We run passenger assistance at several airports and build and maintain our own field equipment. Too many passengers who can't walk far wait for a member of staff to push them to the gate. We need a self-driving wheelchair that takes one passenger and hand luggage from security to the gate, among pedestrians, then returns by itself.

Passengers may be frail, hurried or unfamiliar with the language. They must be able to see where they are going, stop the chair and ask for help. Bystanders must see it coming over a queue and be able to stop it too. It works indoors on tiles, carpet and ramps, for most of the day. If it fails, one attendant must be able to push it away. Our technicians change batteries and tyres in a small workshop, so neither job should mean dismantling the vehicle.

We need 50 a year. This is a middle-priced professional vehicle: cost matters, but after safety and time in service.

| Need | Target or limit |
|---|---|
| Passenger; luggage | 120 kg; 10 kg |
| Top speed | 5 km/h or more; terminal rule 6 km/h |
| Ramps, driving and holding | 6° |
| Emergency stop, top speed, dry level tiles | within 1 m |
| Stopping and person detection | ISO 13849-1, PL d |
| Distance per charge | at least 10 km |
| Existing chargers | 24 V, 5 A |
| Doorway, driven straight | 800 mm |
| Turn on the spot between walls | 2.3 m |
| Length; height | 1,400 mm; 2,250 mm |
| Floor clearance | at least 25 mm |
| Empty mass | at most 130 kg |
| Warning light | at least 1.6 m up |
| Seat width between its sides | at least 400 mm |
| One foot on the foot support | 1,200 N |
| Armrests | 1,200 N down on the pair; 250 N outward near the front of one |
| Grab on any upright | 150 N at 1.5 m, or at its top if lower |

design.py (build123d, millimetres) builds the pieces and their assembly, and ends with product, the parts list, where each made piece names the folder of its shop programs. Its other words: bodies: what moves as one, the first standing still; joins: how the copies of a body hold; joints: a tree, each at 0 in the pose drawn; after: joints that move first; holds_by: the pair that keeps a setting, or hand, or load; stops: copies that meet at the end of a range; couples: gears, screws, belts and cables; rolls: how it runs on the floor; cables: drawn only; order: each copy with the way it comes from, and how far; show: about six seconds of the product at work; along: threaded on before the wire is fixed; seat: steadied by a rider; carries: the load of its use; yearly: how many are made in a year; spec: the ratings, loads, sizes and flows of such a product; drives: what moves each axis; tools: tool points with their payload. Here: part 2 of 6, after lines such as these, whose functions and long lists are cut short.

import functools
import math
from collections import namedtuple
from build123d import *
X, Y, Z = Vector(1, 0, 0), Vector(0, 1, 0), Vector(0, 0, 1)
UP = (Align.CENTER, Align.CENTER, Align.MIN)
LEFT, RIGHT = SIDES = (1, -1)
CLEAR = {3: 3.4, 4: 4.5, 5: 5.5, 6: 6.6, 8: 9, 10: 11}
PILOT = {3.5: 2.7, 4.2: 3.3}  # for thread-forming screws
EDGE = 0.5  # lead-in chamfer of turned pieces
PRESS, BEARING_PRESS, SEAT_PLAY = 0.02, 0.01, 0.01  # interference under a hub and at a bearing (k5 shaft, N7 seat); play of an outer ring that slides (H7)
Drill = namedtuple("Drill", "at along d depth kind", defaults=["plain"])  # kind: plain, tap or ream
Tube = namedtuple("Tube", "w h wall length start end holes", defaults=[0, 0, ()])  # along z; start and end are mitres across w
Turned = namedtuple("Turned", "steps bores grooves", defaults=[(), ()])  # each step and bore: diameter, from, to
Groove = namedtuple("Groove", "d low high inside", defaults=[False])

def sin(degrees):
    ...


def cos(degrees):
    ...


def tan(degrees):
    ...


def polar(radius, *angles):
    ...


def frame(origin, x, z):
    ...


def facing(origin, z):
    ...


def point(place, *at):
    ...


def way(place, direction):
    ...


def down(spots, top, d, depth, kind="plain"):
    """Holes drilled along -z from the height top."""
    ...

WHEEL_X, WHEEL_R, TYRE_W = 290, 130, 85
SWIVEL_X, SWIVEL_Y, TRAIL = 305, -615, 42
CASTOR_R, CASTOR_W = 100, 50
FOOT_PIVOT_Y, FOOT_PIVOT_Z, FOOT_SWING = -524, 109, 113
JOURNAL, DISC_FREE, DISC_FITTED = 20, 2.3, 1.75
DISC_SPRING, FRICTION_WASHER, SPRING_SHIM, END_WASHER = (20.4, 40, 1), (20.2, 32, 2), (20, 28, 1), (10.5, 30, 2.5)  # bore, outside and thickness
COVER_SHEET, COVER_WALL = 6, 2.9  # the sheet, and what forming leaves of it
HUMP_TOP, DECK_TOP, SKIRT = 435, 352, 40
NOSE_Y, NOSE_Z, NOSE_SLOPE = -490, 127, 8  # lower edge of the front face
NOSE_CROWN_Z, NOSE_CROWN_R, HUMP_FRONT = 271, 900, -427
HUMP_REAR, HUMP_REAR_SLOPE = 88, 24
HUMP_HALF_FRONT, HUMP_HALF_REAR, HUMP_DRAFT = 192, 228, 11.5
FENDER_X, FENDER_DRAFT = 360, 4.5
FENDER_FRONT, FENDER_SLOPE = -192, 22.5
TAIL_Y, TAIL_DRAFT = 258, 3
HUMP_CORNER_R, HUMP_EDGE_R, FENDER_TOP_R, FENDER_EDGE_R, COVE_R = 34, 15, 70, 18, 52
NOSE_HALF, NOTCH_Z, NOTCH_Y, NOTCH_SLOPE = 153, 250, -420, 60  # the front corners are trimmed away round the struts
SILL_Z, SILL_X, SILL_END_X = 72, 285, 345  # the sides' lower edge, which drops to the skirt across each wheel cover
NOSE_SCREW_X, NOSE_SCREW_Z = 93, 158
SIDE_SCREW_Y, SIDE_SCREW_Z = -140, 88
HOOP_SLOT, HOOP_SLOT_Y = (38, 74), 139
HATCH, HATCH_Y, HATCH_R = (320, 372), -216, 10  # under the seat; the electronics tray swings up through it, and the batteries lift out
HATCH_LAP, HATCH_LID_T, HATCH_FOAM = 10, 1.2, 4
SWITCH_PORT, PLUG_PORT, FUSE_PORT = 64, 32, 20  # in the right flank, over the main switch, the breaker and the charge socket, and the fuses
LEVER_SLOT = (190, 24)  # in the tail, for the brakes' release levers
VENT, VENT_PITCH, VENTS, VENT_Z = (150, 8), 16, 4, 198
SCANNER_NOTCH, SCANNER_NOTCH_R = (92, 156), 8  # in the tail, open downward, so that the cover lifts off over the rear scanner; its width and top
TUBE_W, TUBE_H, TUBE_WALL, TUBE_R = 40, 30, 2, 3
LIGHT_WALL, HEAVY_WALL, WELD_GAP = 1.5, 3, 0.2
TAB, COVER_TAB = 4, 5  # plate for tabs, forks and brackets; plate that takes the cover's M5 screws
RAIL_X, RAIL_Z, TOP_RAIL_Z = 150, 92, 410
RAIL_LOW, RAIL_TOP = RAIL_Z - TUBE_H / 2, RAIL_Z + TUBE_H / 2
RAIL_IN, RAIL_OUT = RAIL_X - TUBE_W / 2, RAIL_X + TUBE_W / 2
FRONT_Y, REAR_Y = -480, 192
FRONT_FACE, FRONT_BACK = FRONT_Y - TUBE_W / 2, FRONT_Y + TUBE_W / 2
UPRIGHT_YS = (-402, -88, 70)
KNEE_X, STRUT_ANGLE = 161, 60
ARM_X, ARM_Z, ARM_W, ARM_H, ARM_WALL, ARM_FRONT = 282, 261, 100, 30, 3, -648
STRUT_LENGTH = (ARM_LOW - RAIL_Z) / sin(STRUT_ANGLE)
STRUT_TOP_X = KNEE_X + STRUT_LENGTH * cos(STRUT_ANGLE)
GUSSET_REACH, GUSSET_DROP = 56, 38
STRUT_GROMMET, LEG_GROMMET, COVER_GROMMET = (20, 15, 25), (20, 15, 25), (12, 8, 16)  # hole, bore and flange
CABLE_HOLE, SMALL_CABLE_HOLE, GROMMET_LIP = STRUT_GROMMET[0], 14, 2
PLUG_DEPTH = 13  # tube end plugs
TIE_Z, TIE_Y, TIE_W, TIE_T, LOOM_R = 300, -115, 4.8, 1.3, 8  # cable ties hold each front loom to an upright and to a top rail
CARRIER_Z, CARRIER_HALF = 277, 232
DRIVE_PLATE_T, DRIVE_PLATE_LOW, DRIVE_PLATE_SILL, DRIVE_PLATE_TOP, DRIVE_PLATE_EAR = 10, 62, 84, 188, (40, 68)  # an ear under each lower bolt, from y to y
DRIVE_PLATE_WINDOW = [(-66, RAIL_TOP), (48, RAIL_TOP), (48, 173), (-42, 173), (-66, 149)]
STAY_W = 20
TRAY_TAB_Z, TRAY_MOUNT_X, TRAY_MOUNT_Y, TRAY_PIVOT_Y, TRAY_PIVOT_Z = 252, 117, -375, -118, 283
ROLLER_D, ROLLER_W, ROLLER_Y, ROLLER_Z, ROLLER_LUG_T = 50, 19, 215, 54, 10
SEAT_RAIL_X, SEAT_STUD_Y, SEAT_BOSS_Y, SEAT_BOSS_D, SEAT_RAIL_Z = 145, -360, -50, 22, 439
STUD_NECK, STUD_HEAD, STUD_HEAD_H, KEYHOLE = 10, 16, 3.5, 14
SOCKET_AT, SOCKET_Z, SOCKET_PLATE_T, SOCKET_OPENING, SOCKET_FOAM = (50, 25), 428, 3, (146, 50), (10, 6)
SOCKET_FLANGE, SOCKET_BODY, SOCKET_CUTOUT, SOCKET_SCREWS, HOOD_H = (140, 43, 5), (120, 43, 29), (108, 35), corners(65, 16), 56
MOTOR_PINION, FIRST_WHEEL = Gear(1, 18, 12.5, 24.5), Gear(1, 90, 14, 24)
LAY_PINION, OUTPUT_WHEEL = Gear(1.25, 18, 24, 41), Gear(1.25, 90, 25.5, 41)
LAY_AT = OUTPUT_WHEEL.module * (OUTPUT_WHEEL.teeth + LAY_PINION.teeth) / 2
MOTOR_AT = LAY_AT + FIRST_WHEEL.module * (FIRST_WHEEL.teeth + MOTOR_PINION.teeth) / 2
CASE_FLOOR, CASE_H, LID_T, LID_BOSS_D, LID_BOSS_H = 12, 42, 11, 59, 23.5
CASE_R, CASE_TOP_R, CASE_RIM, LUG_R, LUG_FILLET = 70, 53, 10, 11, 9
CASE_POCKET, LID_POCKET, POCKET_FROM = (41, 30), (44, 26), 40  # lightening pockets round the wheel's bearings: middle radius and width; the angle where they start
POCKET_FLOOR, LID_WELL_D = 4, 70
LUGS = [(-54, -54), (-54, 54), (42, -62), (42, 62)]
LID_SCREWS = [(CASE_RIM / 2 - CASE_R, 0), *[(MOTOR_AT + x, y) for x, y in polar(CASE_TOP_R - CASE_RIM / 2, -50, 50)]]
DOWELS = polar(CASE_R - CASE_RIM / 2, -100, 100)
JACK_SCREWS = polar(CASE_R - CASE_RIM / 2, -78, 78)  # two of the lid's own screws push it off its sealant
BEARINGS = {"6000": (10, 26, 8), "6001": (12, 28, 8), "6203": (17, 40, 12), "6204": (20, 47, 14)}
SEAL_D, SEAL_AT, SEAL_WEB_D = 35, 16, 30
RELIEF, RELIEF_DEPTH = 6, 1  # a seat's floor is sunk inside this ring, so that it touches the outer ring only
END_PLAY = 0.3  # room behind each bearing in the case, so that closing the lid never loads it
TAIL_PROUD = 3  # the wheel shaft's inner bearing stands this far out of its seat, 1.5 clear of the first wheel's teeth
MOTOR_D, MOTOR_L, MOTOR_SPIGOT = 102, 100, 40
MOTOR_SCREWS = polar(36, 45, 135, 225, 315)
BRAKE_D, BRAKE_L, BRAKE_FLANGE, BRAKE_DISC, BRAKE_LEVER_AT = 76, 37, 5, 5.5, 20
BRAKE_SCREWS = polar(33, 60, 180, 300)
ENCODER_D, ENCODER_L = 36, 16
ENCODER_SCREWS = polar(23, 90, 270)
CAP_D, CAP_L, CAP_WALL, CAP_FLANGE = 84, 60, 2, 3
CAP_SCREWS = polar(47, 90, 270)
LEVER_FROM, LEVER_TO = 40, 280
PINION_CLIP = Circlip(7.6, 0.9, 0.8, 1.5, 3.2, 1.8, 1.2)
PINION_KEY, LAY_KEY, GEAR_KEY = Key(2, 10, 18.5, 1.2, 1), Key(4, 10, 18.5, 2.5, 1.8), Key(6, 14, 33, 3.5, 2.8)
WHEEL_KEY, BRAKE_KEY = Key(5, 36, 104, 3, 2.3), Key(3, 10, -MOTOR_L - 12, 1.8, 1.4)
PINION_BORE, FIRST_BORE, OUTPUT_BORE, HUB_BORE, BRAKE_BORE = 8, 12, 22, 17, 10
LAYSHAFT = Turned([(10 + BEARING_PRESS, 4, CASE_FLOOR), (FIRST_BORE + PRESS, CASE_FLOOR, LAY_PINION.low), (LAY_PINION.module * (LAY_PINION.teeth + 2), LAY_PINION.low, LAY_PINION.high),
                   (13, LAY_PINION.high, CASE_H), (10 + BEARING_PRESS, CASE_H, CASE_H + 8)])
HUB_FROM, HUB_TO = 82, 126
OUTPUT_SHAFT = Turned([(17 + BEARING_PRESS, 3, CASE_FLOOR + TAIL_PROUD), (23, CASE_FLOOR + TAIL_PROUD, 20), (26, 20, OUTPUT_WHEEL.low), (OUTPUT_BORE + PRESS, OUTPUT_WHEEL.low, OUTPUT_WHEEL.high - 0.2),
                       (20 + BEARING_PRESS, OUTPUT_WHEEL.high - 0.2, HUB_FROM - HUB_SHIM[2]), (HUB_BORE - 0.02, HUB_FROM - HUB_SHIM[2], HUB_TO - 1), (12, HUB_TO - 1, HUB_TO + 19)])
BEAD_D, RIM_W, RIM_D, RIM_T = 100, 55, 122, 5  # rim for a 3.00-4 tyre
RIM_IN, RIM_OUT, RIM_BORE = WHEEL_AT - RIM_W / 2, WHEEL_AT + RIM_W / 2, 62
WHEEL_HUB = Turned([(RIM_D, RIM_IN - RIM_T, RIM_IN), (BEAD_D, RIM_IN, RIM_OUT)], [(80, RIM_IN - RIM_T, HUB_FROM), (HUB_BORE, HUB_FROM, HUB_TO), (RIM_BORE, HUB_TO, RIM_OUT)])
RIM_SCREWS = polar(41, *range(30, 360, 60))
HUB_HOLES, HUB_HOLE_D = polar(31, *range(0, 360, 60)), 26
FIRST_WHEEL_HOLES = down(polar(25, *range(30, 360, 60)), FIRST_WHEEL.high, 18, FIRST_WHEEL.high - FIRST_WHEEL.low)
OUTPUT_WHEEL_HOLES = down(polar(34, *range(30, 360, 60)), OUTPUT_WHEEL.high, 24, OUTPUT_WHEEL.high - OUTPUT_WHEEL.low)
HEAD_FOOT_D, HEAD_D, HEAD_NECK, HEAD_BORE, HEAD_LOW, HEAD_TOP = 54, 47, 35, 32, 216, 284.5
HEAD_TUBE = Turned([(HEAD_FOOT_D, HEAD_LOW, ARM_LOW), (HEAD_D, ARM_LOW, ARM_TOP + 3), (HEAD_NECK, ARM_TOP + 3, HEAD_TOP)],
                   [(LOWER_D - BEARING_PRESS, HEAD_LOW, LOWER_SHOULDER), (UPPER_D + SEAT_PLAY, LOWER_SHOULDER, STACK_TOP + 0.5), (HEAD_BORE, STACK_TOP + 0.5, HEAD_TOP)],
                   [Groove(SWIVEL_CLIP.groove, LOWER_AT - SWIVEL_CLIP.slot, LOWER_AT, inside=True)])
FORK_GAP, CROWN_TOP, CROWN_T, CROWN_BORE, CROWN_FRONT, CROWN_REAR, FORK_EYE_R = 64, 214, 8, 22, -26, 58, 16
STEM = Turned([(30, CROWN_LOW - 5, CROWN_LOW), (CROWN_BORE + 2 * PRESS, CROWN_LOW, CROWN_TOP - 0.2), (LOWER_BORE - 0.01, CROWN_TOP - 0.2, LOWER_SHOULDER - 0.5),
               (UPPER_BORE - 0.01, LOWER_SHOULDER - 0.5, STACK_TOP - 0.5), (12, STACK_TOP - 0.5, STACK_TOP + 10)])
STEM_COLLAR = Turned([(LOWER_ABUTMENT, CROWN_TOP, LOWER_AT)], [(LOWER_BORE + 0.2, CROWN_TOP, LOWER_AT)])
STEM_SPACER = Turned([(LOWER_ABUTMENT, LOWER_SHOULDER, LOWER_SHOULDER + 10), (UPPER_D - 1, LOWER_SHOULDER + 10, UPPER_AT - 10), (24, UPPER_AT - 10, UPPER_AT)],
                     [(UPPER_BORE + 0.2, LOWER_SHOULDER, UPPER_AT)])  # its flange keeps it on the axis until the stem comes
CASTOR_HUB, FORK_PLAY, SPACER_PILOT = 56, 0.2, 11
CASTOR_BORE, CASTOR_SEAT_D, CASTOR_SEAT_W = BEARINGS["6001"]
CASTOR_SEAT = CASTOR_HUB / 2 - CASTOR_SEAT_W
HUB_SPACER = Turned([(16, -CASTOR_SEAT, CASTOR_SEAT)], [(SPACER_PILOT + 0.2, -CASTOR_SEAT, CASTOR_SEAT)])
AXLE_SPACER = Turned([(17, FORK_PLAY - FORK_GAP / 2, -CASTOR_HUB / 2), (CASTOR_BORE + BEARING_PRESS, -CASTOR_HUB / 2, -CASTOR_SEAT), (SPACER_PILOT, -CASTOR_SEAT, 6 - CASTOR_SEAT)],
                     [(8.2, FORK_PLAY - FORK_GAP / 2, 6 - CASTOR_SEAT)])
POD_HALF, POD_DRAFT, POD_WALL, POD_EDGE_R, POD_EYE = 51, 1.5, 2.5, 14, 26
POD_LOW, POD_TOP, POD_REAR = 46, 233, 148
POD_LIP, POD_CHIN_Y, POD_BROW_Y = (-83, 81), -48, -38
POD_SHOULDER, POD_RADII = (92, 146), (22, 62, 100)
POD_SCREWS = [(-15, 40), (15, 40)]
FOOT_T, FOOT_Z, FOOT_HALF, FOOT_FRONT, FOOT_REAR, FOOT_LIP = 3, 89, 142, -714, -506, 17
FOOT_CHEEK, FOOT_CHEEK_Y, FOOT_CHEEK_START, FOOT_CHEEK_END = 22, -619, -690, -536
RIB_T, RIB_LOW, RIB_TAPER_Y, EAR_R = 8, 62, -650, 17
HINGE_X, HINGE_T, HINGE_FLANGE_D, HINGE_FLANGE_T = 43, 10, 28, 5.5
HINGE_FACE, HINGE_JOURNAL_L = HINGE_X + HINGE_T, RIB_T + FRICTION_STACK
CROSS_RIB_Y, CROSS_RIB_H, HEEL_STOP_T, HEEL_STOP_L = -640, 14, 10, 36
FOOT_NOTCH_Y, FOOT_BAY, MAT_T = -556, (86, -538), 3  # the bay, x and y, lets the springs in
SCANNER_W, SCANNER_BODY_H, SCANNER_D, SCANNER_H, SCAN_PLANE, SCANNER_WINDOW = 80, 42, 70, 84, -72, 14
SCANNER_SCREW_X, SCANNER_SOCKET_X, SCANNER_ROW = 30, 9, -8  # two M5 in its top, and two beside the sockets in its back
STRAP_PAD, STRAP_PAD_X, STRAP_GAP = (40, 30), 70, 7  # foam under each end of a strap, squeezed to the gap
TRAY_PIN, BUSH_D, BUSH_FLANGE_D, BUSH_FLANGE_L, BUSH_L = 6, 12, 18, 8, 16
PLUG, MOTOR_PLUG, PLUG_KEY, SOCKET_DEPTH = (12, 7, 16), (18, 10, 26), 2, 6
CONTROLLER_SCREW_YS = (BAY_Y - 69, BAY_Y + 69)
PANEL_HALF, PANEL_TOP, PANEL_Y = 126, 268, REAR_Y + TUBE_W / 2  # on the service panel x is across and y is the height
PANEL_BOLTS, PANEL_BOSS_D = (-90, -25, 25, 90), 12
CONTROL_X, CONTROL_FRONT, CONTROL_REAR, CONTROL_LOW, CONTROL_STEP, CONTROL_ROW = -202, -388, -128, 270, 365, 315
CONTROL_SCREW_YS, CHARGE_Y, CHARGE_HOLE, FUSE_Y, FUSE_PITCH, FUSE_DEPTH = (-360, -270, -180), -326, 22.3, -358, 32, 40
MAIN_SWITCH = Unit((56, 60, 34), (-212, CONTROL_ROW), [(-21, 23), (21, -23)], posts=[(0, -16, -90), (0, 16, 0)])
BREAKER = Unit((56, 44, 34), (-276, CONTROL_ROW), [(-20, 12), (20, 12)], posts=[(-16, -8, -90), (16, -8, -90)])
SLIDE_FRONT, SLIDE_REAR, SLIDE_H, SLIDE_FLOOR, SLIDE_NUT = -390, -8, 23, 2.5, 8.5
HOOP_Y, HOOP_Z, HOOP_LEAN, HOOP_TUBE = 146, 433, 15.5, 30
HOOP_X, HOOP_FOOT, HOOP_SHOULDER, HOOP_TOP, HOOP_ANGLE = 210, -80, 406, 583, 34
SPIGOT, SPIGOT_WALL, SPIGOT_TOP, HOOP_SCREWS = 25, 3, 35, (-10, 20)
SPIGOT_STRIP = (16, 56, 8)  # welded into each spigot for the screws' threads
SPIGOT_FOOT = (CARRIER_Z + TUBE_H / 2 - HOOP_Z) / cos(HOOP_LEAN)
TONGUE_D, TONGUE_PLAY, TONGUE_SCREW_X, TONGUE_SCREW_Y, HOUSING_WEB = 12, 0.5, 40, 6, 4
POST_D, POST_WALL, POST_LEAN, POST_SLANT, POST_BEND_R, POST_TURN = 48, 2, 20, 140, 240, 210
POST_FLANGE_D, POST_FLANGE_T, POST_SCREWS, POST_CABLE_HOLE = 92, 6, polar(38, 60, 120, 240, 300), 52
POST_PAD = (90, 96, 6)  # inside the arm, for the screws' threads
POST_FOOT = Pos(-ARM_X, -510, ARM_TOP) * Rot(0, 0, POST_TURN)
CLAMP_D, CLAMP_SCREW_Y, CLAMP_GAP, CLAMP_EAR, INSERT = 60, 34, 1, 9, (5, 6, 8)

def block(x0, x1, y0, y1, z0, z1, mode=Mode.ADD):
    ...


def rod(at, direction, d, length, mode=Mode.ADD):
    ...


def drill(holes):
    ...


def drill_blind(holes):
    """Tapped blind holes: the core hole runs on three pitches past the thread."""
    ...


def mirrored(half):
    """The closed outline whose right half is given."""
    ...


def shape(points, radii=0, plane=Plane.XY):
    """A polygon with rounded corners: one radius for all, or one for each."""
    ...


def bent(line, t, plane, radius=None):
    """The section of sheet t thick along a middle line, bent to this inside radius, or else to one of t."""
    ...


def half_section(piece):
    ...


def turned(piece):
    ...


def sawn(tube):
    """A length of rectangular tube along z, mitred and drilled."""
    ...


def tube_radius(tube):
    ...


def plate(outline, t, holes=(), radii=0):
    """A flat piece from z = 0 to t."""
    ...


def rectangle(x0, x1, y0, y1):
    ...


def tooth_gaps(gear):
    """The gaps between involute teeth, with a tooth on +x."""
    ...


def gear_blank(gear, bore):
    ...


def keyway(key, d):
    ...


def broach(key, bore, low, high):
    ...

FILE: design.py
def make_insert():
    thread, d, length = INSERT
    with BuildPart() as part:
        rod((0, 0, 0), -Z, d, length)
        rod((0, 0, 0), -Z, thread, length, Mode.SUBTRACT)
    return part.part


def make_shaft_seal():
    """Lip seal 20 x 35 x 7; its open side faces the grease at z = 0."""
    with BuildPart() as part:
        revolve(shape([(17, 0), (17.5, 0.6), (17.5, 6.4), (17, 7), (11.5, 7), (11.4, 5), (10, 2), (11.6, 0.4), (12.6, 1), (12.2, 5), (15.4, 5), (15.6, 0)], plane=Plane.XZ), Axis.Z)
    return part.part


def make_grommet(size, wall):
    """Open rubber grommet round a wall that lies below z = 0."""
    hole, bore, flange = (d / 2 for d in size)
    low = -wall - GROMMET_LIP
    with BuildPart() as part:
        revolve(shape([(bore, GROMMET_LIP), (flange, GROMMET_LIP), (flange, 0), (hole, 0), (hole, -wall), (flange, -wall), (flange, low), (bore, low)], [0.4, 0.8, 0, 0, 0, 0, 0.8, 0.4], Plane.XZ), Axis.Z)
    return part.part


def make_box_plug(tube):
    return make_tube_plug(tube.w, tube.h, tube.wall, tube_radius(tube))


def make_tube_plug(w, h, wall, r, depth=PLUG_DEPTH):
    """End plug with its head above z = 0; its soft ribs are drawn as the tube's bore lays them over."""
    head = 5 if w > 30 else 4
    with BuildPart() as part:
        with BuildSketch():
            RectangleRounded(w, h, r) if r < h / 2 else Circle(r)
        extrude(amount=head)
        fillet(part.faces().sort_by(Axis.Z)[-1].edges(), 0.4 * head)
        for inset, top, deep, mode in ((wall + 1.2, 0, depth, Mode.ADD), *[(wall, -z, 1, Mode.ADD) for z in range(2, depth, 3)], (wall + 2.8, 0, depth, Mode.SUBTRACT)):
            with BuildSketch(Plane.XY.offset(top)):
                RectangleRounded(w - 2 * inset, h - 2 * inset, max(r - inset, 0.5)) if r < h / 2 else Circle(r - inset)
            extrude(amount=-deep, mode=mode)
    return part.part


def make_cable_tie(w, h):
    """Drawn tight round a tube w x h and a loom that lies against its +x face."""
    loop = [(-w / 2, -h / 2), (w / 2, -h / 2), (w / 2 + 3 * LOOM_R, 0), (w / 2, h / 2), (-w / 2, h / 2)]
    radii = [TUBE_R, TUBE_R, LOOM_R, TUBE_R, TUBE_R]
    with BuildPart() as tie:
        with BuildSketch():
            add(shape(loop, radii))
            offset(amount=TIE_T)
            add(shape(loop, radii), mode=Mode.SUBTRACT)
        extrude(amount=TIE_W / 2, both=True)
        apex = shape(loop, radii).bounding_box().max.X
        block(apex, apex + 5.6, -4, 4, -4, 4)  # ratchet head
    return tie.part


def make_foam_pad():
    """Below z = 0. It is 10 high when free, and is drawn as the strap squeezes it, a few tenths into the battery."""
    with BuildPart() as pad:
        Box(*STRAP_PAD, STRAP_GAP + 0.3, align=(Align.CENTER, Align.CENTER, Align.MAX))
    return pad.part


# ================================================================ body cover
NOSE = frame((0, NOSE_Y, NOSE_Z), X, (0, -cos(NOSE_SLOPE), sin(NOSE_SLOPE)))  # on the outer faces, with z outward and y upward
FENDER = {s: frame((s * FENDER_X, 0, SKIRT), s * Y, (s * cos(FENDER_DRAFT), 0, sin(FENDER_DRAFT))) for s in SIDES}
TAIL = frame((0, TAIL_Y, SKIRT), -X, (0, cos(TAIL_DRAFT), sin(TAIL_DRAFT)))
NOSE_SEATS = [NOSE * Pos(s * NOSE_SCREW_X, (NOSE_SCREW_Z - NOSE_Z) / cos(NOSE_SLOPE), 0) for s in SIDES]
SIDE_SEATS = [FENDER[s] * Pos(s * SIDE_SCREW_Y, (SIDE_SCREW_Z - SKIRT) / cos(FENDER_DRAFT), 0) for s in SIDES]
TAIL_SEATS = [TAIL * Pos(-s * RAIL_X, (RAIL_Z - SKIRT + (COVER_WALL + COVER_TAB) * sin(TAIL_DRAFT)) / cos(TAIL_DRAFT), 0) for s in SIDES]
COVER_SEATS = NOSE_SEATS + TAIL_SEATS + SIDE_SEATS
COVER_HOLES = [Drill(seat.position, way(seat, -Z), 7, COVER_WALL + 1) for seat in COVER_SEATS]  # 1 mm of play each way, under wide washers tightened to 1.5 N m
HUMP_TAPER = (HUMP_HALF_REAR - HUMP_HALF_FRONT) / (HUMP_REAR - HUMP_FRONT)
PORTS = [(MAIN_SWITCH.at, SWITCH_PORT), (BREAKER.at, PLUG_PORT), ((CHARGE_Y, CONTROL_ROW), PLUG_PORT), *[((FUSE_Y, CONTROL_ROW + s * FUSE_PITCH / 2), FUSE_PORT) for s in SIDES]]
PORT_HOLES = [Drill(Vector(-HUMP_HALF_FRONT - HUMP_TAPER * (y - HUMP_FRONT) - (HUMP_TOP - z) * tan(HUMP_DRAFT), y, z), Vector(1, HUMP_TAPER, -tan(HUMP_DRAFT)).normalized(), d, COVER_WALL + 1)
              for (y, z), d in PORTS]
SEAT_STUDS, SEAT_BOSSES = ([(s * SEAT_RAIL_X, y) for s in SIDES] for y in (SEAT_STUD_Y, SEAT_BOSS_Y))
SEAT_CABLE_AT = (186, 8)


def faceted(faces, wall, foot):
    """What lies above foot and at least wall inside each face, given by a point and its outward normal."""
    with BuildPart() as part:
        block(-800, 800, -800, 800, foot, 800)
        for at, normal in faces:
            split(bisect_by=Plane(Vector(at) - Vector(normal).normalized() * wall, z_dir=normal), keep=Keep.BOTTOM)
    return part.part


@functools.cache
def cover_body(wall, foot):
    """The hump under the seat, blended into the tail that covers both wheels."""
    crown_y = NOSE_Y + (NOSE_CROWN_Z - NOSE_Z) * tan(NOSE_SLOPE)
    with BuildPart() as hump:
        add(faceted([((0, 0, HUMP_TOP), Z), (NOSE.position, way(NOSE, Z)), ((0, HUMP_FRONT, HUMP_TOP), (0, NOSE_CROWN_Z - HUMP_TOP, HUMP_FRONT - crown_y)),
                     ((0, HUMP_REAR, HUMP_TOP), (0, 1, tan(HUMP_REAR_SLOPE))), *[((s * HUMP_HALF_FRONT, HUMP_FRONT, HUMP_TOP), (s, -HUMP_TAPER, tan(HUMP_DRAFT))) for s in SIDES]], wall, foot))
        fillet(hump.edges().filter_by(Axis.X).sort_by_distance((0, crown_y, NOSE_CROWN_Z))[0], NOSE_CROWN_R - wall)
        fillet([e for e in hump.edges() if e.bounding_box().size.Z > 1], HUMP_CORNER_R - wall)
        fillet(hump.faces().sort_by(Axis.Z)[-1].edges(), HUMP_EDGE_R - wall)
        block(-800, 800, TAIL_Y - FENDER_TOP_R, 800, foot, DECK_TOP, Mode.SUBTRACT)
    with BuildPart() as tail:
        add(faceted([((0, 0, DECK_TOP), Z), ((0, FENDER_FRONT, SKIRT), (0, -1, tan(FENDER_SLOPE))), *[(face.position, way(face, Z)) for face in (TAIL, *FENDER.values())]], wall, foot))
        fillet(tail.edges().filter_by(Axis.X).group_by(Axis.Z)[-1], FENDER_TOP_R - wall)
        fillet([e for e in tail.edges() if abs(e.center().X) > WHEEL_X and e.center().Z > foot + 1], FENDER_EDGE_R - wall)
    with BuildPart() as body:
        add(hump.part)
        add(tail.part)
        fillet([e for e in body.edges(Select.NEW) if e.center().Z > foot + 1], COVE_R + wall)
    return body.part


@functools.cache
def cover_trim():
    """What is routed off the lower edge."""
    notch_x = NOSE_HALF + (NOTCH_Z - NOSE_Z) / tan(STRUT_ANGLE)
    with BuildPart() as trim:
        extrude(shape(mirrored([(400, 0), (400, NOTCH_Z), (notch_x, NOTCH_Z), (NOSE_HALF, NOSE_Z)]), plane=Plane.XZ), 600, dir=-Y)
        split(bisect_by=Plane((0, NOTCH_Y, NOTCH_Z), z_dir=(0, sin(NOTCH_SLOPE), cos(NOTCH_SLOPE))), keep=Keep.BOTTOM)
        extrude(shape(mirrored([(SILL_END_X, 0), (SILL_END_X, SKIRT), (SILL_X, SILL_Z)]), plane=Plane.XZ), 600, dir=-Y)
    return trim.part


def hatch(lap):
    with BuildSketch() as sketch:
        with Locations((0, HATCH_Y)):
            RectangleRounded(HATCH[0] + 2 * lap, HATCH[1] + 2 * lap, HATCH_R + lap)
    return sketch.sketch


def top_openings():
    """The hatch, and the ways for the seat's cable, the hoop's legs and its socket."""
    with BuildSketch() as sketch:
        add(hatch(0))
        with Locations(SEAT_CABLE_AT):
            Circle(COVER_GROMMET[0] / 2)
        with Locations(*[(s * HOOP_X, HOOP_SLOT_Y) for s in SIDES]):
            RectangleRounded(*HOOP_SLOT, 9)
        with Locations(SOCKET_AT):
            RectangleRounded(*SOCKET_OPENING, 4)
    return sketch.sketch


def tail_openings():
    with BuildSketch() as sketch:
        with Locations((0, WHEEL_R + MOTOR_AT)):
            SlotOverall(*LEVER_SLOT)
        with Locations((0, VENT_Z)), GridLocations(0, VENT_PITCH, 1, VENTS):
            SlotOverall(*VENT)
        RectangleRounded(*SCANNER_NOTCH, SCANNER_NOTCH_R, align=(Align.CENTER, Align.MIN))
    return sketch.sketch


def make_body_cover():
    with BuildPart() as cover:
        add(cover_body(0, SKIRT))
        add(cover_body(COVER_WALL, 0), mode=Mode.SUBTRACT)
        add(cover_trim(), mode=Mode.SUBTRACT)
        extrude(Pos(0, 0, DECK_TOP - 10) * top_openings(), 100, dir=Z, mode=Mode.SUBTRACT)
        extrude(Plane.XZ.offset(-PANEL_Y) * tail_openings(), 60, dir=Y, mode=Mode.SUBTRACT)
        drill(COVER_HOLES + PORT_HOLES)
    return cover.part


def make_hatch_lid():
    """The frame's studs and bosses pass through it, and the seat's tracks hold it down on its foam."""
    with BuildPart() as lid:
        extrude(hatch(HATCH_LAP), HATCH_LID_T, dir=Z)
        drill(down(SEAT_STUDS + SEAT_BOSSES, HATCH_LID_T, SEAT_BOSS_D + 2, HATCH_LID_T))
    return lid.part


def make_hatch_seal():
    """At its free height, below z = 0; the cover squeezes it to 2.8."""
    with BuildPart() as seal:
        extrude(hatch(HATCH_LAP) - hatch(0), HATCH_FOAM, dir=-Z)
    return seal.part


# ================================================================ welded frame
def vent(h, z):
    return Drill((0, h / 2, z), -Y, 4, 4)


def arm_tube(side):
    """Along +y with its own y downward: head tube, cable way to the strut, housing screws and, on the right, the post."""
    holes = [Drill((side * (SWIVEL_X - ARM_X), -ARM_H / 2, SWIVEL_Y - ARM_FRONT), Y, HEAD_D + WELD_GAP, ARM_H),
             Drill((side * (STRUT_TOP_X - ARM_X), ARM_H / 2, FRONT_Y - ARM_FRONT), -Y, CABLE_HOLE, ARM_WALL + 1),
             *[Drill((s * TONGUE_SCREW_X, ARM_H / 2, TONGUE_SCREW_Y), -Y, 4, ARM_WALL + 1) for s in SIDES]]
    if side == RIGHT:
        for spot, d in [((0, 0), POST_CABLE_HOLE), *[(spot, CLEAR[6]) for spot in POST_SCREWS]]:
            x, y, _ = point(POST_FOOT, *spot)
            holes.append(Drill((x + ARM_X, -ARM_H / 2, y - ARM_FRONT), Y, d, ARM_WALL + 1))
    return Tube(ARM_W, ARM_H, ARM_WALL, FRONT_BACK - ARM_FRONT, holes=holes)


RAIL_CAPS = [seat * Pos(0, 0, -COVER_WALL - COVER_TAB) for seat in TAIL_SEATS]
TOP_RAIL_FRONT = UPRIGHT_YS[0] - TUBE_H / 2
SIDE_RAIL = Tube(TUBE_H, TUBE_W, TUBE_WALL, RAIL_CAPS[0].position.Y - FRONT_BACK, end=-TAIL_DRAFT,
                 holes=[Drill((TUBE_H / 2, 0, y - FRONT_BACK), -X, PILOT[4.2], TUBE_WALL + 1) for y in CONTROLLER_SCREW_YS])  # in the right rail they are its vents
FRONT_TUBE = Tube(TUBE_H, TUBE_W, HEAVY_WALL, KNEE_X - HINGE_FACE, end=-STRUT_ANGLE / 2)
FRONT_BRIDGE = Tube(TUBE_H, TUBE_W, TUBE_WALL, 2 * RAIL_IN, holes=[Drill((0, -TUBE_W / 2, RAIL_IN), Y, 4, TUBE_WALL + 1)])
STRUT = Tube(TUBE_H, TUBE_W, HEAVY_WALL, STRUT_LENGTH, STRUT_ANGLE / 2, STRUT_ANGLE - 90, [Drill((0, TUBE_W / 2, STRUT_LENGTH / 2), -Y, CABLE_HOLE, HEAVY_WALL + 1)])
TOP_TIE = Tube(TUBE_H, TUBE_W, LIGHT_WALL, 2 * RAIL_IN)
CROSS_TUBE = TOP_TIE._replace(holes=[Drill((0, TUBE_W / 2, RAIL_IN + x), -Y, PANEL_BOSS_D + WELD_GAP, TUBE_W) for x in PANEL_BOLTS])
PANEL_BOSS = Turned([(PANEL_BOSS_D, 0, TUBE_W)])
PANEL_BOSS_TAP = down([(0, 0)], TUBE_W, 6, 15, "tap")
UPRIGHT = Tube(TUBE_W, TUBE_H, LIGHT_WALL, TOP_RAIL_Z - RAIL_Z - TUBE_H, holes=[vent(TUBE_H, 100)])
TOP_RAIL = Tube(TUBE_W, TUBE_H, TUBE_WALL, UPRIGHT_YS[2] + TUBE_H / 2 - TOP_RAIL_FRONT,
                holes=[Drill((-TUBE_W / 2, 0, y - TOP_RAIL_FRONT), X, PILOT[4.2], TUBE_WALL + 1) for y in CONTROL_SCREW_YS])  # in the left rail they are its vents
CARRIER = Tube(TUBE_H, TUBE_W, HEAVY_WALL, 2 * CARRIER_HALF)
HOOP_SPIGOT = Tube(SPIGOT, SPIGOT, SPIGOT_WALL, SPIGOT_TOP - SPIGOT_FOOT, HOOP_LEAN, holes=[Drill((0, SPIGOT / 2, z - SPIGOT_FOOT), -Y, CLEAR[6], SPIGOT) for z in HOOP_SCREWS])
STRIP_TAPS = down([(0, z) for z in HOOP_SCREWS], SPIGOT_STRIP[2], 6, SPIGOT_STRIP[2], "tap")
POST_PAD_TAPS = down([tuple(point(Rot(0, 0, POST_TURN), *spot))[:2] for spot in POST_SCREWS], POST_PAD[2], 6, POST_PAD[2], "tap")
SEAT_BOSS_H = SEAT_RAIL_Z - TOP_RAIL_Z - TUBE_H / 2
SEAT_BOSS, STUD_NECK_TOP = Turned([(SEAT_BOSS_D, 0, SEAT_BOSS_H)]), SEAT_BOSS_H + SLIDE_FLOOR + 0.2
SEAT_STUD = Turned([*SEAT_BOSS.steps, (STUD_HEAD, SEAT_BOSS_H, STUD_NECK_TOP + STUD_HEAD_H)], grooves=[Groove(STUD_NECK, SEAT_BOSS_H, STUD_NECK_TOP)])
SEAT_BOSS_HOLES = down([(0, 0)], SEAT_BOSS_H, 8, SEAT_BOSS_H, "tap")
SOCKET_TAPS = down(SOCKET_SCREWS, SOCKET_PLATE_T, 4, SOCKET_PLATE_T, "tap")
DRIVE_PLATE_HOLES = down([(y, WHEEL_R + x) for x, y in LUGS], DRIVE_PLATE_T, 8, DRIVE_PLATE_T, "tap")
M5_TAB_HOLE, M4_TAB_HOLE = down([(0, 0)], COVER_TAB, 5, COVER_TAB, "tap"), down([(0, 0)], TAB, 4, TAB, "tap")
PIVOT_TAB_HOLE = down([(0, 0)], TAB, BUSH_D, TAB)
ROLLER_LUG_HOLE = down([(0, 0)], ROLLER_LUG_T, 8, ROLLER_LUG_T, "tap")
STAY_SEAT = point(SIDE_SEATS[0], 0, 0, -COVER_WALL) - Vector(RAIL_IN + 5, SIDE_SCREW_Y, RAIL_LOW - COVER_TAB)
STAY_HOLE = [Drill(STAY_SEAT, way(SIDE_SEATS[0], -Z), 5, COVER_TAB + 1, "tap")]
ROLLER = Turned([(ROLLER_D, 0, ROLLER_W)], [(10.2, 0, ROLLER_W)])


def make_side_rail():
    return sawn(SIDE_RAIL)


def make_front_tube():
    return sawn(FRONT_TUBE)


def make_front_bridge():
    return sawn(FRONT_BRIDGE)


def make_strut():
    return sawn(STRUT)


def make_left_arm():
    return sawn(arm_tube(LEFT))


def make_right_arm():
    return sawn(arm_tube(RIGHT))


def make_cross_tube():
    return sawn(CROSS_TUBE)


def make_top_tie():
    return sawn(TOP_TIE)


def make_panel_boss():
    with BuildPart() as boss:
        revolve(half_section(PANEL_BOSS), Axis.Z)
        drill_blind(PANEL_BOSS_TAP)
    return boss.part


def make_upright():
    return sawn(UPRIGHT)


def make_top_rail():
    return sawn(TOP_RAIL)


def make_hoop_carrier():
    return sawn(CARRIER)


def make_hoop_spigot():
    return sawn(HOOP_SPIGOT)


def make_spigot_strip():
    w, length, t = SPIGOT_STRIP
    return plate(rectangle(-w / 2, w / 2, SPIGOT_TOP - length, SPIGOT_TOP), t, STRIP_TAPS, [4, 4, 0, 0])


def make_post_pad():
    w, d, t = POST_PAD
    return plate(rectangle(-w / 2, w / 2, -d / 2, d / 2), t, down([(0, 0)], t, POST_CABLE_HOLE, t) + POST_PAD_TAPS, [15, 15, 3, 3])


def make_arm_cap():
    """Closes the arm over the strut, where it is bent hardest."""
    return plate(rectangle(1 - ARM_W / 2, ARM_W / 2 - 1, 1 - ARM_H / 2, ARM_H / 2 - 1), ARM_WALL, radii=3)


def make_gusset():
    """Under the arm, from the corner that it makes with the strut."""
    return plate([(0, 0), (GUSSET_REACH, 0), (GUSSET_REACH, -5), (5 - GUSSET_DROP / tan(STRUT_ANGLE), -GUSSET_DROP), (-GUSSET_DROP / tan(STRUT_ANGLE), -GUSSET_DROP)], TAB)


def make_drive_plate():
    """Its x is the chair's y, its y the height."""
    front, rear, (inner, outer) = UPRIGHT_YS[1] - 5, UPRIGHT_YS[2] + 12, DRIVE_PLATE_EAR
    low, sill, top = DRIVE_PLATE_LOW, DRIVE_PLATE_SILL, DRIVE_PLATE_TOP
    outline = [(front, sill), (-outer, low), (-inner, low), (10 - inner, sill), (inner - 10, sill), (inner, low), (outer, low), (rear, sill), (rear, top), (front, top)]
    with BuildPart() as part:
        extrude(shape(outline, 8), DRIVE_PLATE_T, dir=Z)
        extrude(shape(DRIVE_PLATE_WINDOW, 12), DRIVE_PLATE_T, dir=Z, mode=Mode.SUBTRACT)
        drill(DRIVE_PLATE_HOLES)
    return part.part


def make_nose_tab():
    foot = (point(NOSE_SEATS[0], 0, 0, -COVER_WALL - COVER_TAB).Z - RAIL_TOP) / cos(NOSE_SLOPE)
    return plate(rectangle(-15, 15, -foot, 14), COVER_TAB, M5_TAB_HOLE, [0, 0, 6, 6])


def make_rail_cap():
    """On the side rails it takes a cover screw; on the hoop's carrier its hole is the vent."""
    return plate(rectangle(1 - TUBE_W / 2, TUBE_W / 2 - 1, 1 - TUBE_H / 2, TUBE_H / 2 - 1), COVER_TAB, M5_TAB_HOLE, 2)


def make_tray_tab():
    """On the back of a front upright."""
    return plate(rectangle(-8, RAIL_X - TRAY_MOUNT_X, UPRIGHT_YS[0] + TUBE_H / 2 - TRAY_MOUNT_Y, 9), TAB, M4_TAB_HOLE, [0, 0, 9, 5])


def make_pivot_tab():
    """On the front of a middle upright; its x is the chair's y, its y the height."""
    return plate(rectangle(-12, UPRIGHT_YS[1] - TUBE_H / 2 - TRAY_PIVOT_Y, -12, 12), TAB, PIVOT_TAB_HOLE, [10, 0, 0, 10])


def make_socket_plate():
    w, d = (size / 2 + SOCKET_FOAM[0] + lap for size, lap in zip(SOCKET_OPENING, (4, 2)))
    with BuildPart() as part:
        with BuildSketch():
            RectangleRounded(2 * w, 2 * d, 6)
            RectangleRounded(*SOCKET_CUTOUT, 2, mode=Mode.SUBTRACT)
        extrude(amount=SOCKET_PLATE_T)
        drill(SOCKET_TAPS)
    return part.part


def make_cover_stay():
    """Reaches from under the side rail to the wheel cover, where its end is bent up along the draft."""
    mid = COVER_TAB / 2
    seat = STAY_SEAT + way(SIDE_SEATS[0], -Z) * mid
    with BuildPart() as part:
        extrude(bent([(0, mid), (seat.X + (seat.Z - mid) * tan(FENDER_DRAFT), mid), (seat.X - 12 * sin(FENDER_DRAFT), seat.Z + 12 * cos(FENDER_DRAFT))], COVER_TAB, Plane.XZ), STAY_W / 2, both=True)
        drill(STAY_HOLE)
    return part.part


def make_roller_lug():
    return plate([(-11, -10), (11, -10), (22, RAIL_Z - ROLLER_Z), (-22, RAIL_Z - ROLLER_Z)], ROLLER_LUG_T, ROLLER_LUG_HOLE, [8, 8, 3, 3])


def make_anti_tip_roller():
    return turned(ROLLER)


def make_seat_boss():
    with BuildPart() as part:
        revolve(half_section(SEAT_BOSS), Axis.Z)
        drill(SEAT_BOSS_HOLES)
    return part.part


def make_seat_stud():
    return turned(SEAT_STUD)


def make_head_tube():
    return turned(HEAD_TUBE)


# ================================================================ drives: 350 W motor, 90/18 x 90/18 = 25 to 1, brake and encoder
CASE_TAPS = down(LID_SCREWS, CASE_H, 5, 12, "tap")
JACK_TAPS = down(JACK_SCREWS, LID_T, 5, LID_T, "tap")
CASE_SEATS = [((0, 0), "6203", TAIL_PROUD), ((LAY_AT, 0), "6000", 0)]
LID_SEATS = [((0, 0), "6204"), ((LAY_AT, 0), "6000")]
MOTOR_SCREW_SPOTS = [(MOTOR_AT + x, y) for x, y in MOTOR_SCREWS]
MOTOR_SCREW_SEAT, DOWEL, DOWEL_L, DOWEL_DEPTH, DOWEL_SLIP = 6, 5, 16, 9, 5.03
HUB_TAPS = down(RIM_SCREWS, RIM_OUT, 5, 14, "tap")
MOTOR_TAPS = [*down(MOTOR_SCREWS, 0, 5, 12, "tap"), *[Drill((x, y, -MOTOR_L), Z, 4, 10, "tap") for x, y in BRAKE_SCREWS + CAP_SCREWS]]
BRAKE_TAPS = down(ENCODER_SCREWS, BRAKE_L, 3, 7, "tap")
YOKE_TAP = [Drill((LEVER_FROM + 10, 0, BRAKE_LEVER_AT), -X, 6, 11, "tap")]
MOTOR_SOCKET = frame((MOTOR_D / 2 + 2, 0, 11 - MOTOR_L), Z, X)


def gear_room(inset):
    """The pear shape round both wheels and the motor."""
    big, small = CASE_R - inset, CASE_TOP_R - inset
    turn = math.degrees(math.acos((big - small) / MOTOR_AT))
    with BuildSketch() as sketch:
        with BuildLine():
            low = CenterArc((0, 0), big, turn, 360 - 2 * turn)
            high = CenterArc((MOTOR_AT, 0), small, -turn, 2 * turn)
            Line(low @ 1, high @ 0)
            Line(high @ 1, low @ 0)
        make_face()
    return sketch.sketch


def case_outline():
    with BuildSketch() as sketch:
        add(gear_room(0))
        with Locations(*LUGS):
            Circle(LUG_R)
        fillet([v for v in sketch.vertices() if any(abs(math.dist((v.X, v.Y), lug) - LUG_R) < 0.01 for lug in LUGS) and gear_room(0).distance_to(v) < 0.01], LUG_FILLET)
    return sketch.sketch


def arc_pocket(radius, width):
    with BuildSketch() as sketch:
        with BuildLine(mode=Mode.PRIVATE):
            arc = CenterArc((0, 0), radius, POCKET_FROM, 360 - 2 * POCKET_FROM)
        SlotArc(arc, width)
    return sketch.sketch

def bearing_seat(spot, name, face, inward, play=0, proud=0):
    _, d, width = BEARINGS[name]
    deep = width - proud
    drill([Drill((*spot, face), inward, d + SEAT_PLAY, deep + play), Drill((*spot, face), inward, d - RELIEF, deep + RELIEF_DEPTH)])
    with Locations(facing((*spot, face), inward)):
        Cone(d / 2 + EDGE, d / 2, EDGE, align=UP, mode=Mode.SUBTRACT)


def make_gear_case():
    with BuildPart() as case:
        extrude(case_outline(), CASE_H, dir=Z)
        extrude(Pos(0, 0, CASE_FLOOR) * gear_room(CASE_RIM), CASE_H, dir=Z, mode=Mode.SUBTRACT)
        extrude(Pos(0, 0, POCKET_FLOOR) * arc_pocket(*CASE_POCKET), CASE_FLOOR, dir=Z, mode=Mode.SUBTRACT)
        for spot, name, proud in CASE_SEATS:
            bearing_seat(spot, name, CASE_FLOOR, -Z, END_PLAY, proud)
        drill(down([(MOTOR_AT, 0)], CASE_FLOOR, MOTOR_SPIGOT, CASE_FLOOR))
        drill(down(MOTOR_SCREW_SPOTS, CASE_FLOOR, CLEAR[5], CASE_FLOOR) + down(MOTOR_SCREW_SPOTS, CASE_FLOOR, 10, CASE_FLOOR - MOTOR_SCREW_SEAT))
        drill(down(LUGS, CASE_H, CLEAR[8], CASE_H) + down(DOWELS, CASE_H, DOWEL, DOWEL_DEPTH) + down(DOWELS, CASE_H, DOWEL - 0.2, DOWEL_DEPTH + 1))
        drill_blind(CASE_TAPS)
    return case.part


def make_gear_lid():
    """From z = 0, its joint face, which is closed with flange sealant over the grease."""
    with BuildPart() as lid:
        extrude(case_outline(), LID_T, dir=Z)
        Cylinder(LID_BOSS_D / 2, LID_BOSS_H, align=UP)
        extrude(arc_pocket(*LID_POCKET), LID_T - POCKET_FLOOR, dir=Z, mode=Mode.SUBTRACT)
        rod((MOTOR_AT, 0, 0), Z, LID_WELL_D, LID_T - POCKET_FLOOR, Mode.SUBTRACT)
        for spot, name in LID_SEATS:
            bearing_seat(spot, name, 0, Z)
        drill([Drill((0, 0, 0), Z, SEAL_WEB_D, LID_BOSS_H), Drill((0, 0, SEAL_AT), Z, SEAL_D, LID_BOSS_H)])
        with Locations((0, 0, LID_BOSS_H - EDGE)):
            Cone(SEAL_D / 2, SEAL_D / 2 + EDGE, EDGE, align=UP, mode=Mode.SUBTRACT)
        drill(down(LUGS, LID_T, CLEAR[8], LID_T) + down(LID_SCREWS, LID_T, CLEAR[5], LID_T) + down(DOWELS, LID_T, DOWEL_SLIP, LID_T) + JACK_TAPS)
    return lid.part


def spur_gear(gear, bore, key, holes=()):
    with BuildPart() as part:
        revolve(half_section(gear_blank(gear, bore)), Axis.Z)
        extrude(tooth_gaps(gear), gear.high - gear.low, dir=Z, mode=Mode.SUBTRACT)
        broach(key, bore, gear.low, gear.high)
        drill(holes)
    return part.part


def make_motor_pinion():
    return spur_gear(MOTOR_PINION, PINION_BORE, PINION_KEY)


def make_first_wheel():
    return spur_gear(FIRST_WHEEL, FIRST_BORE, LAY_KEY, FIRST_WHEEL_HOLES)


def make_output_wheel():
    return spur_gear(OUTPUT_WHEEL, OUTPUT_BORE, GEAR_KEY, OUTPUT_WHEEL_HOLES)


def make_layshaft():
    with BuildPart() as shaft:
        revolve(half_section(LAYSHAFT), Axis.Z)
        extrude(tooth_gaps(LAY_PINION), LAY_PINION.high - LAY_PINION.low, dir=Z, mode=Mode.SUBTRACT)
        extrude(keyway(LAY_KEY, FIRST_BORE), LAY_KEY.width, mode=Mode.SUBTRACT)
    return shaft.part


def make_output_shaft():
    with BuildPart() as shaft:
        revolve(half_section(OUTPUT_SHAFT), Axis.Z)
        for key, d in ((GEAR_KEY, OUTPUT_BORE), (WHEEL_KEY, HUB_BORE)):
            extrude(keyway(key, d), key.width, mode=Mode.SUBTRACT)
    return shaft.part


def make_wheel_hub():
    with BuildPart() as hub:
        revolve(half_section(WHEEL_HUB), Axis.Z)
        broach(WHEEL_KEY, HUB_BORE, HUB_FROM, HUB_TO)
        drill(down(HUB_HOLES, RIM_OUT, HUB_HOLE_D, RIM_W + RIM_T))
        drill_blind(HUB_TAPS)
    return hub.part


def make_rim_ring():
    with BuildPart() as ring:
        Cylinder(RIM_D / 2, RIM_T, align=UP)
        drill(down([(0, 0)], RIM_T, RIM_BORE, RIM_T) + down(RIM_SCREWS, RIM_T, CLEAR[5], RIM_T))
    return ring.part


def make_drive_tyre():
    """Foam-filled 3.00-4 with a ribbed tread; its beads, 3 a side wider when free, are drawn as the rim's screws squeeze them."""
    bead = RIM_W / 2 + 2 * PRESS
    half = [(bead, BEAD_D / 2), (bead, RIM_D / 2 + 1), (TYRE_W / 2, 76), (TYRE_W / 2, WHEEL_R - 3), (0, WHEEL_R)]
    with BuildPart() as tyre:
        with BuildSketch(Plane.XZ):
            add(shape([(r, z) for z, r in mirrored(half)], [0, 0, 20, 28, 100, 28, 20, 0, 0]))
            with Locations((WHEEL_R, -16), (WHEEL_R, -6), (WHEEL_R, 6), (WHEEL_R, 16)):
                Rectangle(7, 2.5, mode=Mode.SUBTRACT)
        revolve(axis=Axis.Z)
    return tyre.part


def make_drive_motor():
    """Can with magnets and both end shields; the face is z = 0 and its keyed socket lies toward +x."""
    with BuildPart() as motor:
        revolve(half_section(Turned([(MOTOR_D, -MOTOR_L, 22 - MOTOR_L), (MOTOR_D - 4, 22 - MOTOR_L, -14), (MOTOR_D, -14, 0), (MOTOR_SPIGOT - 0.03, 0, 4)],
                                    [(12.1, -MOTOR_L, 14 - MOTOR_L), (66, 14 - MOTOR_L, -14), (12.1, -14, 4)])), Axis.Z)
        block(44, MOTOR_SOCKET.position.X, -13, 13, -MOTOR_L, 22 - MOTOR_L)
        sink_socket(MOTOR_SOCKET, MOTOR_PLUG)
        drill([Drill((0, s * MOTOR_D / 2, 11 - MOTOR_L), -s * Y, 14, 2) for s in SIDES])  # brush caps
        drill(MOTOR_TAPS)
    return motor.part


def make_motor_armature():
    tail = -MOTOR_L - BRAKE_L
    with BuildPart() as armature:
        revolve(half_section(Turned([(8, tail - ENCODER_L + 3, tail + 8), (BRAKE_BORE, tail + 8, -MOTOR_L), (12, -MOTOR_L, 14.2 - MOTOR_L), (32, 14.2 - MOTOR_L, 30 - MOTOR_L), (65, 30 - MOTOR_L, -20),
                                     (17, -20, -14.2), (12, -14.2, MOTOR_PINION.low), (PINION_BORE - 0.01, MOTOR_PINION.low, MOTOR_PINION.high + 3)],
                                    grooves=[Groove(PINION_CLIP.groove, MOTOR_PINION.high, MOTOR_PINION.high + PINION_CLIP.slot)])), Axis.Z)
        for key, d in ((PINION_KEY, PINION_BORE), (BRAKE_KEY, BRAKE_BORE)):
            extrude(keyway(key, d), key.width, mode=Mode.SUBTRACT)
    return armature.part


def make_brake_body():
    """Flange, pressure plate and coil, with the seat of the hand release toward +x."""
    with BuildPart() as body:
        revolve(half_section(Turned([(BRAKE_D, 0, BRAKE_L)], [(19, 0, BRAKE_L)])), Axis.Z)
        rod((0, 0, BRAKE_FLANGE), Z, 58, BRAKE_DISC, Mode.SUBTRACT)
        drill([*down(BRAKE_SCREWS, BRAKE_L, 4.3, BRAKE_L), *BRAKE_TAPS, Drill((LEVER_FROM, -6.1, BRAKE_LEVER_AT), Y, 12.1, 12.2)])
    return body.part


def make_release_yoke():
    with BuildPart() as yoke:
        rod((LEVER_FROM, -6, BRAKE_LEVER_AT), Y, 12, 12)
        block(LEVER_FROM, LEVER_FROM + 10, -6, 6, BRAKE_LEVER_AT - 6, BRAKE_LEVER_AT + 6)
        drill(YOKE_TAP)
    return yoke.part


def make_brake_disc():
    with BuildPart() as disc:
        rod((0, 0, BRAKE_FLANGE + 0.05), Z, 56, BRAKE_DISC - 0.1)
        rod((0, 0, BRAKE_FLANGE), Z, 18, 14)
        rod((0, 0, 0), Z, BRAKE_BORE, BRAKE_L, Mode.SUBTRACT)
        broach(BRAKE_KEY, BRAKE_BORE, 0, BRAKE_L)
    return disc.part


def make_release_lever():
    with BuildPart() as lever:
        rod((0, 0, 0), Z, 6, LEVER_TO - LEVER_FROM)
        with Locations((0, 0, LEVER_TO - LEVER_FROM)):
            Sphere(9)
    return lever.part


def make_encoder_body():
    with BuildPart() as body:
        Cylinder(ENCODER_D / 2, ENCODER_L, align=UP)
        with BuildSketch():
            SlotCenterToCenter(2 * ENCODER_SCREWS[0][1], 9, rotation=90)
        extrude(amount=3)
        block(0, ENCODER_D / 2 + 6, -8, 8, 4, 12)  # keyed socket
        drill([Drill((0, 0, 0), Z, 8.4, ENCODER_L - 2), Drill((0, 0, 2), Z, 27, 9), *down(ENCODER_SCREWS, 3, CLEAR[3], 3)])
    return body.part


def make_encoder_disc():
    with BuildPart() as disc:
        rod((0, 0, 2.1), Z, 14, 8.8)
        rod((0, 0, 6), Z, 26, 1)
        rod((0, 0, 0), Z, 8, ENCODER_L, Mode.SUBTRACT)
    return disc.part


def make_brake_cap():
    with BuildPart() as cap:
        Cylinder(CAP_D / 2, CAP_L, align=UP)
        fillet(cap.edges().sort_by(Axis.Z)[-1], 4)
        Cylinder(MOTOR_D / 2, CAP_FLANGE, align=UP)
        Cylinder(CAP_D / 2 - CAP_WALL, CAP_L - CAP_WALL, align=UP, mode=Mode.SUBTRACT)
        block(CAP_D / 2 - 8, MOTOR_D, -8, 8, 0, CAP_L - 8, Mode.SUBTRACT)  # for the release yoke and the leads
        drill(down(CAP_SCREWS, CAP_FLANGE, CLEAR[4], CAP_FLANGE))
    return cap.part


# ================================================================ castors
CROWN_HOLES = down([(0, 0)], CROWN_T, CROWN_BORE, CROWN_T, "ream") + down(POD_SCREWS, CROWN_T, 5, CROWN_T, "tap")
FORK_EYE = down([(TRAIL, CASTOR_R)], TAB, 8.3, TAB)


def make_fork_crown():
    return plate(rectangle(-FORK_GAP / 2, FORK_GAP / 2, CROWN_FRONT, CROWN_REAR), CROWN_T, CROWN_HOLES)


def make_fork_leg():
    """Its x trails, its y is the height."""
    top, low = CROWN_TOP - CROWN_T / 2, CASTOR_R - FORK_EYE_R
    return plate([(CROWN_FRONT, top), (CROWN_FRONT, top - 20), (TRAIL - FORK_EYE_R, low), (CROWN_REAR, low), (CROWN_REAR, top)], TAB, FORK_EYE, [0, 20, 12, 12, 0])


def make_stem():
    return turned(STEM)


def make_stem_collar():
    return turned(STEM_COLLAR)


def make_stem_spacer():
    return turned(STEM_SPACER)


def make_hub_spacer():
    return turned(HUB_SPACER)


def make_axle_spacer():
    return turned(AXLE_SPACER)


def make_castor_rim():
    seat_r = (CASTOR_SEAT_D - PRESS) / 2
    half = [(CASTOR_SEAT, 11.5), (CASTOR_SEAT, seat_r), (CASTOR_HUB / 2, seat_r), (CASTOR_HUB / 2, 20), (4, 25), (4, 62), (19, 66), (19, 72)]
    with BuildPart() as rim:
        revolve(shape([(r, z) for z, r in mirrored(half)], plane=Plane.XZ), Axis.Z)
        drill(down(polar(43, *range(0, 360, 72)), 10, 26, 20))
    return rim.part


def make_castor_tyre():
    with BuildPart() as tyre:
        revolve(shape(rectangle(72, CASTOR_R, -CASTOR_W / 2, CASTOR_W / 2), [6, 20, 20, 6], Plane.XZ), Axis.Z)
    return tyre.part


def pod_body(wall):
    slope = (POD_BROW_Y - POD_LIP[0]) / (POD_TOP - POD_LIP[1])
    side = [(POD_LIP[0] - POD_LIP[1] * slope, 0), (POD_BROW_Y, POD_TOP), (POD_SHOULDER[0], POD_TOP), (POD_REAR, POD_SHOULDER[1]), (POD_REAR, 0)]
    with BuildPart() as body:
        with BuildSketch(Plane.XZ):
            add(shape(side, [0, *POD_RADII, 0]))
            if wall:
                offset(amount=-wall)
        extrude(amount=POD_HALF + 10, both=True)
        for s in SIDES:
            split(bisect_by=Plane((0, s * (POD_HALF - wall), POD_LOW), z_dir=(0, s, tan(POD_DRAFT))), keep=Keep.BOTTOM)
        fillet([e for e in body.edges() if abs(e.center().Y) > POD_HALF / 2 and e.center().Z > 10], POD_EDGE_R - wall)
    return body.part


def make_pod():
    """Its x trails."""
    spots = [(y, x) for x, y in POD_SCREWS]
    with BuildPart() as pod:
        add(pod_body(0))
        add(pod_body(POD_WALL), mode=Mode.SUBTRACT)
        extrude(shape([(-150, 0), (200, 0), (200, POD_LOW), (POD_CHIN_Y, POD_LOW), (POD_LIP[0] + 9, POD_LIP[1]), (-150, POD_LIP[1])], [0, 0, 0, 6, 6, 0], Plane.XZ), 80, both=True, mode=Mode.SUBTRACT)
        for x, y in spots:
            rod((x, y, CROWN_TOP), Z, 16, POD_TOP - CROWN_TOP - 1)
        for s in SIDES:  # collars that steady it on the fork's legs
            rod((TRAIL, s * (FORK_GAP / 2 + TAB + 0.6), CASTOR_R), s * Y, POD_EYE + 5, POD_HALF - FORK_GAP / 2 - TAB - 3.3)
        drill([Drill((TRAIL, POD_HALF, CASTOR_R), -Y, POD_EYE, 2 * POD_HALF), *down([(0, 0)], POD_TOP, HEAD_FOOT_D + 4, 20), *down(spots, POD_TOP, CLEAR[5], POD_TOP - CROWN_TOP)])
    return pod.part


# ================================================================ footplate: the chair's x and y, from z = 0 under the plate
HINGE_TAP = down([(FOOT_PIVOT_Y, FOOT_PIVOT_Z)], HINGE_T, 10, HINGE_T, "tap")
HINGE_SLEEVE = Turned([(HINGE_FLANGE_D, -HINGE_FLANGE_T, 0), (JOURNAL - 0.1, 0, HINGE_JOURNAL_L)], [(10.2, -HINGE_FLANGE_T, HINGE_JOURNAL_L)])
RIB_EYE = down([(FOOT_PIVOT_Y, FOOT_PIVOT_Z)], RIB_T, JOURNAL, RIB_T, "ream")
RIB_X = HINGE_FACE + FRICTION_WASHER[2]
FOOT_NOTCH_X = RIB_X + RIB_T
HINGE_END = HINGE_FACE + HINGE_JOURNAL_L


def make_footplate():
    side, mid = FOOT_HALF - FOOT_T / 2, FOOT_T / 2
    with BuildPart() as part:
        extrude(bent([(-side, FOOT_CHEEK), (-side, mid), (side, mid), (side, FOOT_CHEEK)], FOOT_T, Plane.XZ.offset(-FOOT_CHEEK_END)), FOOT_CHEEK_END - FOOT_CHEEK_START, dir=-Y)
        cheek = [(FOOT_CHEEK_START, -1), (FOOT_CHEEK_START, 3 * FOOT_T), (FOOT_CHEEK_Y, FOOT_CHEEK), (FOOT_CHEEK_END - 6, FOOT_CHEEK), (FOOT_CHEEK_END, FOOT_CHEEK - 6), (FOOT_CHEEK_END, -1)]
        extrude(shape(cheek, plane=Plane.YZ), FOOT_HALF, both=True, mode=Mode.INTERSECT)
        extrude(bent([(FOOT_REAR, mid), (FOOT_FRONT + mid, mid), (FOOT_FRONT + mid, FOOT_T - FOOT_LIP)], FOOT_T, Plane.YZ), FOOT_HALF - 3 * FOOT_T, both=True)
        notch = [(FOOT_NOTCH_X, FOOT_NOTCH_Y), (FOOT_NOTCH_X, FOOT_BAY[1]), FOOT_BAY, (FOOT_BAY[0], FOOT_REAR)]
        extrude(shape(mirrored(notch), [4, 0, 6, 0, 0, 6, 0, 4]), FOOT_T, dir=Z, mode=Mode.SUBTRACT)
    return part.part


def make_foot_mat():
    edge, notch = FOOT_HALF - 4 * FOOT_T, FOOT_BAY[0] + 4
    return plate(mirrored([(edge, FOOT_FRONT + 7), (edge, FOOT_REAR - 4), (notch, FOOT_REAR - 4), (notch, FOOT_NOTCH_Y - 8)]), MAT_T, radii=6)


def make_foot_rib():
    """Its x is the chair's y, its y the height. The cross rib lies in its notch, and its heel bears on the heel stop."""
    front, top, notch = FOOT_FRONT + 3 * FOOT_T, FOOT_PIVOT_Z + EAR_R, (TAB + WELD_GAP) / 2
    outline = [(front, FOOT_Z), (front, FOOT_Z - 7), (RIB_TAPER_Y, RIB_LOW), (FRONT_FACE, RIB_LOW), (FRONT_FACE, RAIL_LOW), (FOOT_PIVOT_Y + EAR_R, top), (FOOT_PIVOT_Y - EAR_R, top), (FOOT_NOTCH_Y + 5, FOOT_Z),
               (CROSS_RIB_Y + notch, FOOT_Z), (CROSS_RIB_Y + notch, FOOT_Z - CROSS_RIB_H), (CROSS_RIB_Y - notch, FOOT_Z - CROSS_RIB_H), (CROSS_RIB_Y - notch, FOOT_Z)]
    return plate(outline, RIB_T, RIB_EYE, [0, 2, 20, 2, 0, EAR_R, EAR_R, 0, 0, 0, 0, 0])


def make_cross_rib():
    """Below y = 0."""
    return plate(mirrored([(FOOT_HALF - 3 * FOOT_T, 0), (FOOT_HALF - 3 * FOOT_T, -5), (FOOT_NOTCH_X + 25, -CROSS_RIB_H)]), TAB)


def make_heel_stop():
    """Under a front tube; its x is the chair's y, its y the height."""
    return plate([(FRONT_FACE, RAIL_LOW), (FRONT_FACE, RIB_LOW), (FRONT_FACE + 12, RIB_LOW), (FRONT_FACE + HEEL_STOP_L, RAIL_LOW - 5), (FRONT_FACE + HEEL_STOP_L, RAIL_LOW)], HEEL_STOP_T)


def make_hinge_bracket():
    """Closes a front tube beside the scanner, and reaches forward to the pivot; its x is the chair's y, its y the height."""
    front, top = FOOT_PIVOT_Y - EAR_R, FOOT_PIVOT_Z + EAR_R
    outline = [(FRONT_BACK, RAIL_LOW), (FRONT_BACK, RAIL_TOP + 4), (FRONT_FACE, RAIL_TOP + 4), (FOOT_PIVOT_Y + 10, top), (front, top), (front, FOOT_PIVOT_Z - 10), (FRONT_FACE - 5, RAIL_LOW)]
    return plate(outline, HINGE_T, HINGE_TAP, [0, 2, 10, 15, 15, 15, 5])


def make_hinge_sleeve():
    return turned(HINGE_SLEEVE)


# ================================================================ safety laser scanners
SCANNER_TOP_TAPS = down([(s * SCANNER_SCREW_X, 0) for s in SIDES], 0, 5, 10, "tap")
SCANNER_BACK_TAPS = [Drill((s * SCANNER_SCREW_X, SCANNER_W / 2, SCANNER_ROW), -Y, 5, 10, "tap") for s in SIDES]
SCANNER_SOCKETS = [frame((s * SCANNER_SOCKET_X, SCANNER_W / 2, SCANNER_ROW), s * X, Y) for s in SIDES]  # supply with safety signals, and Ethernet
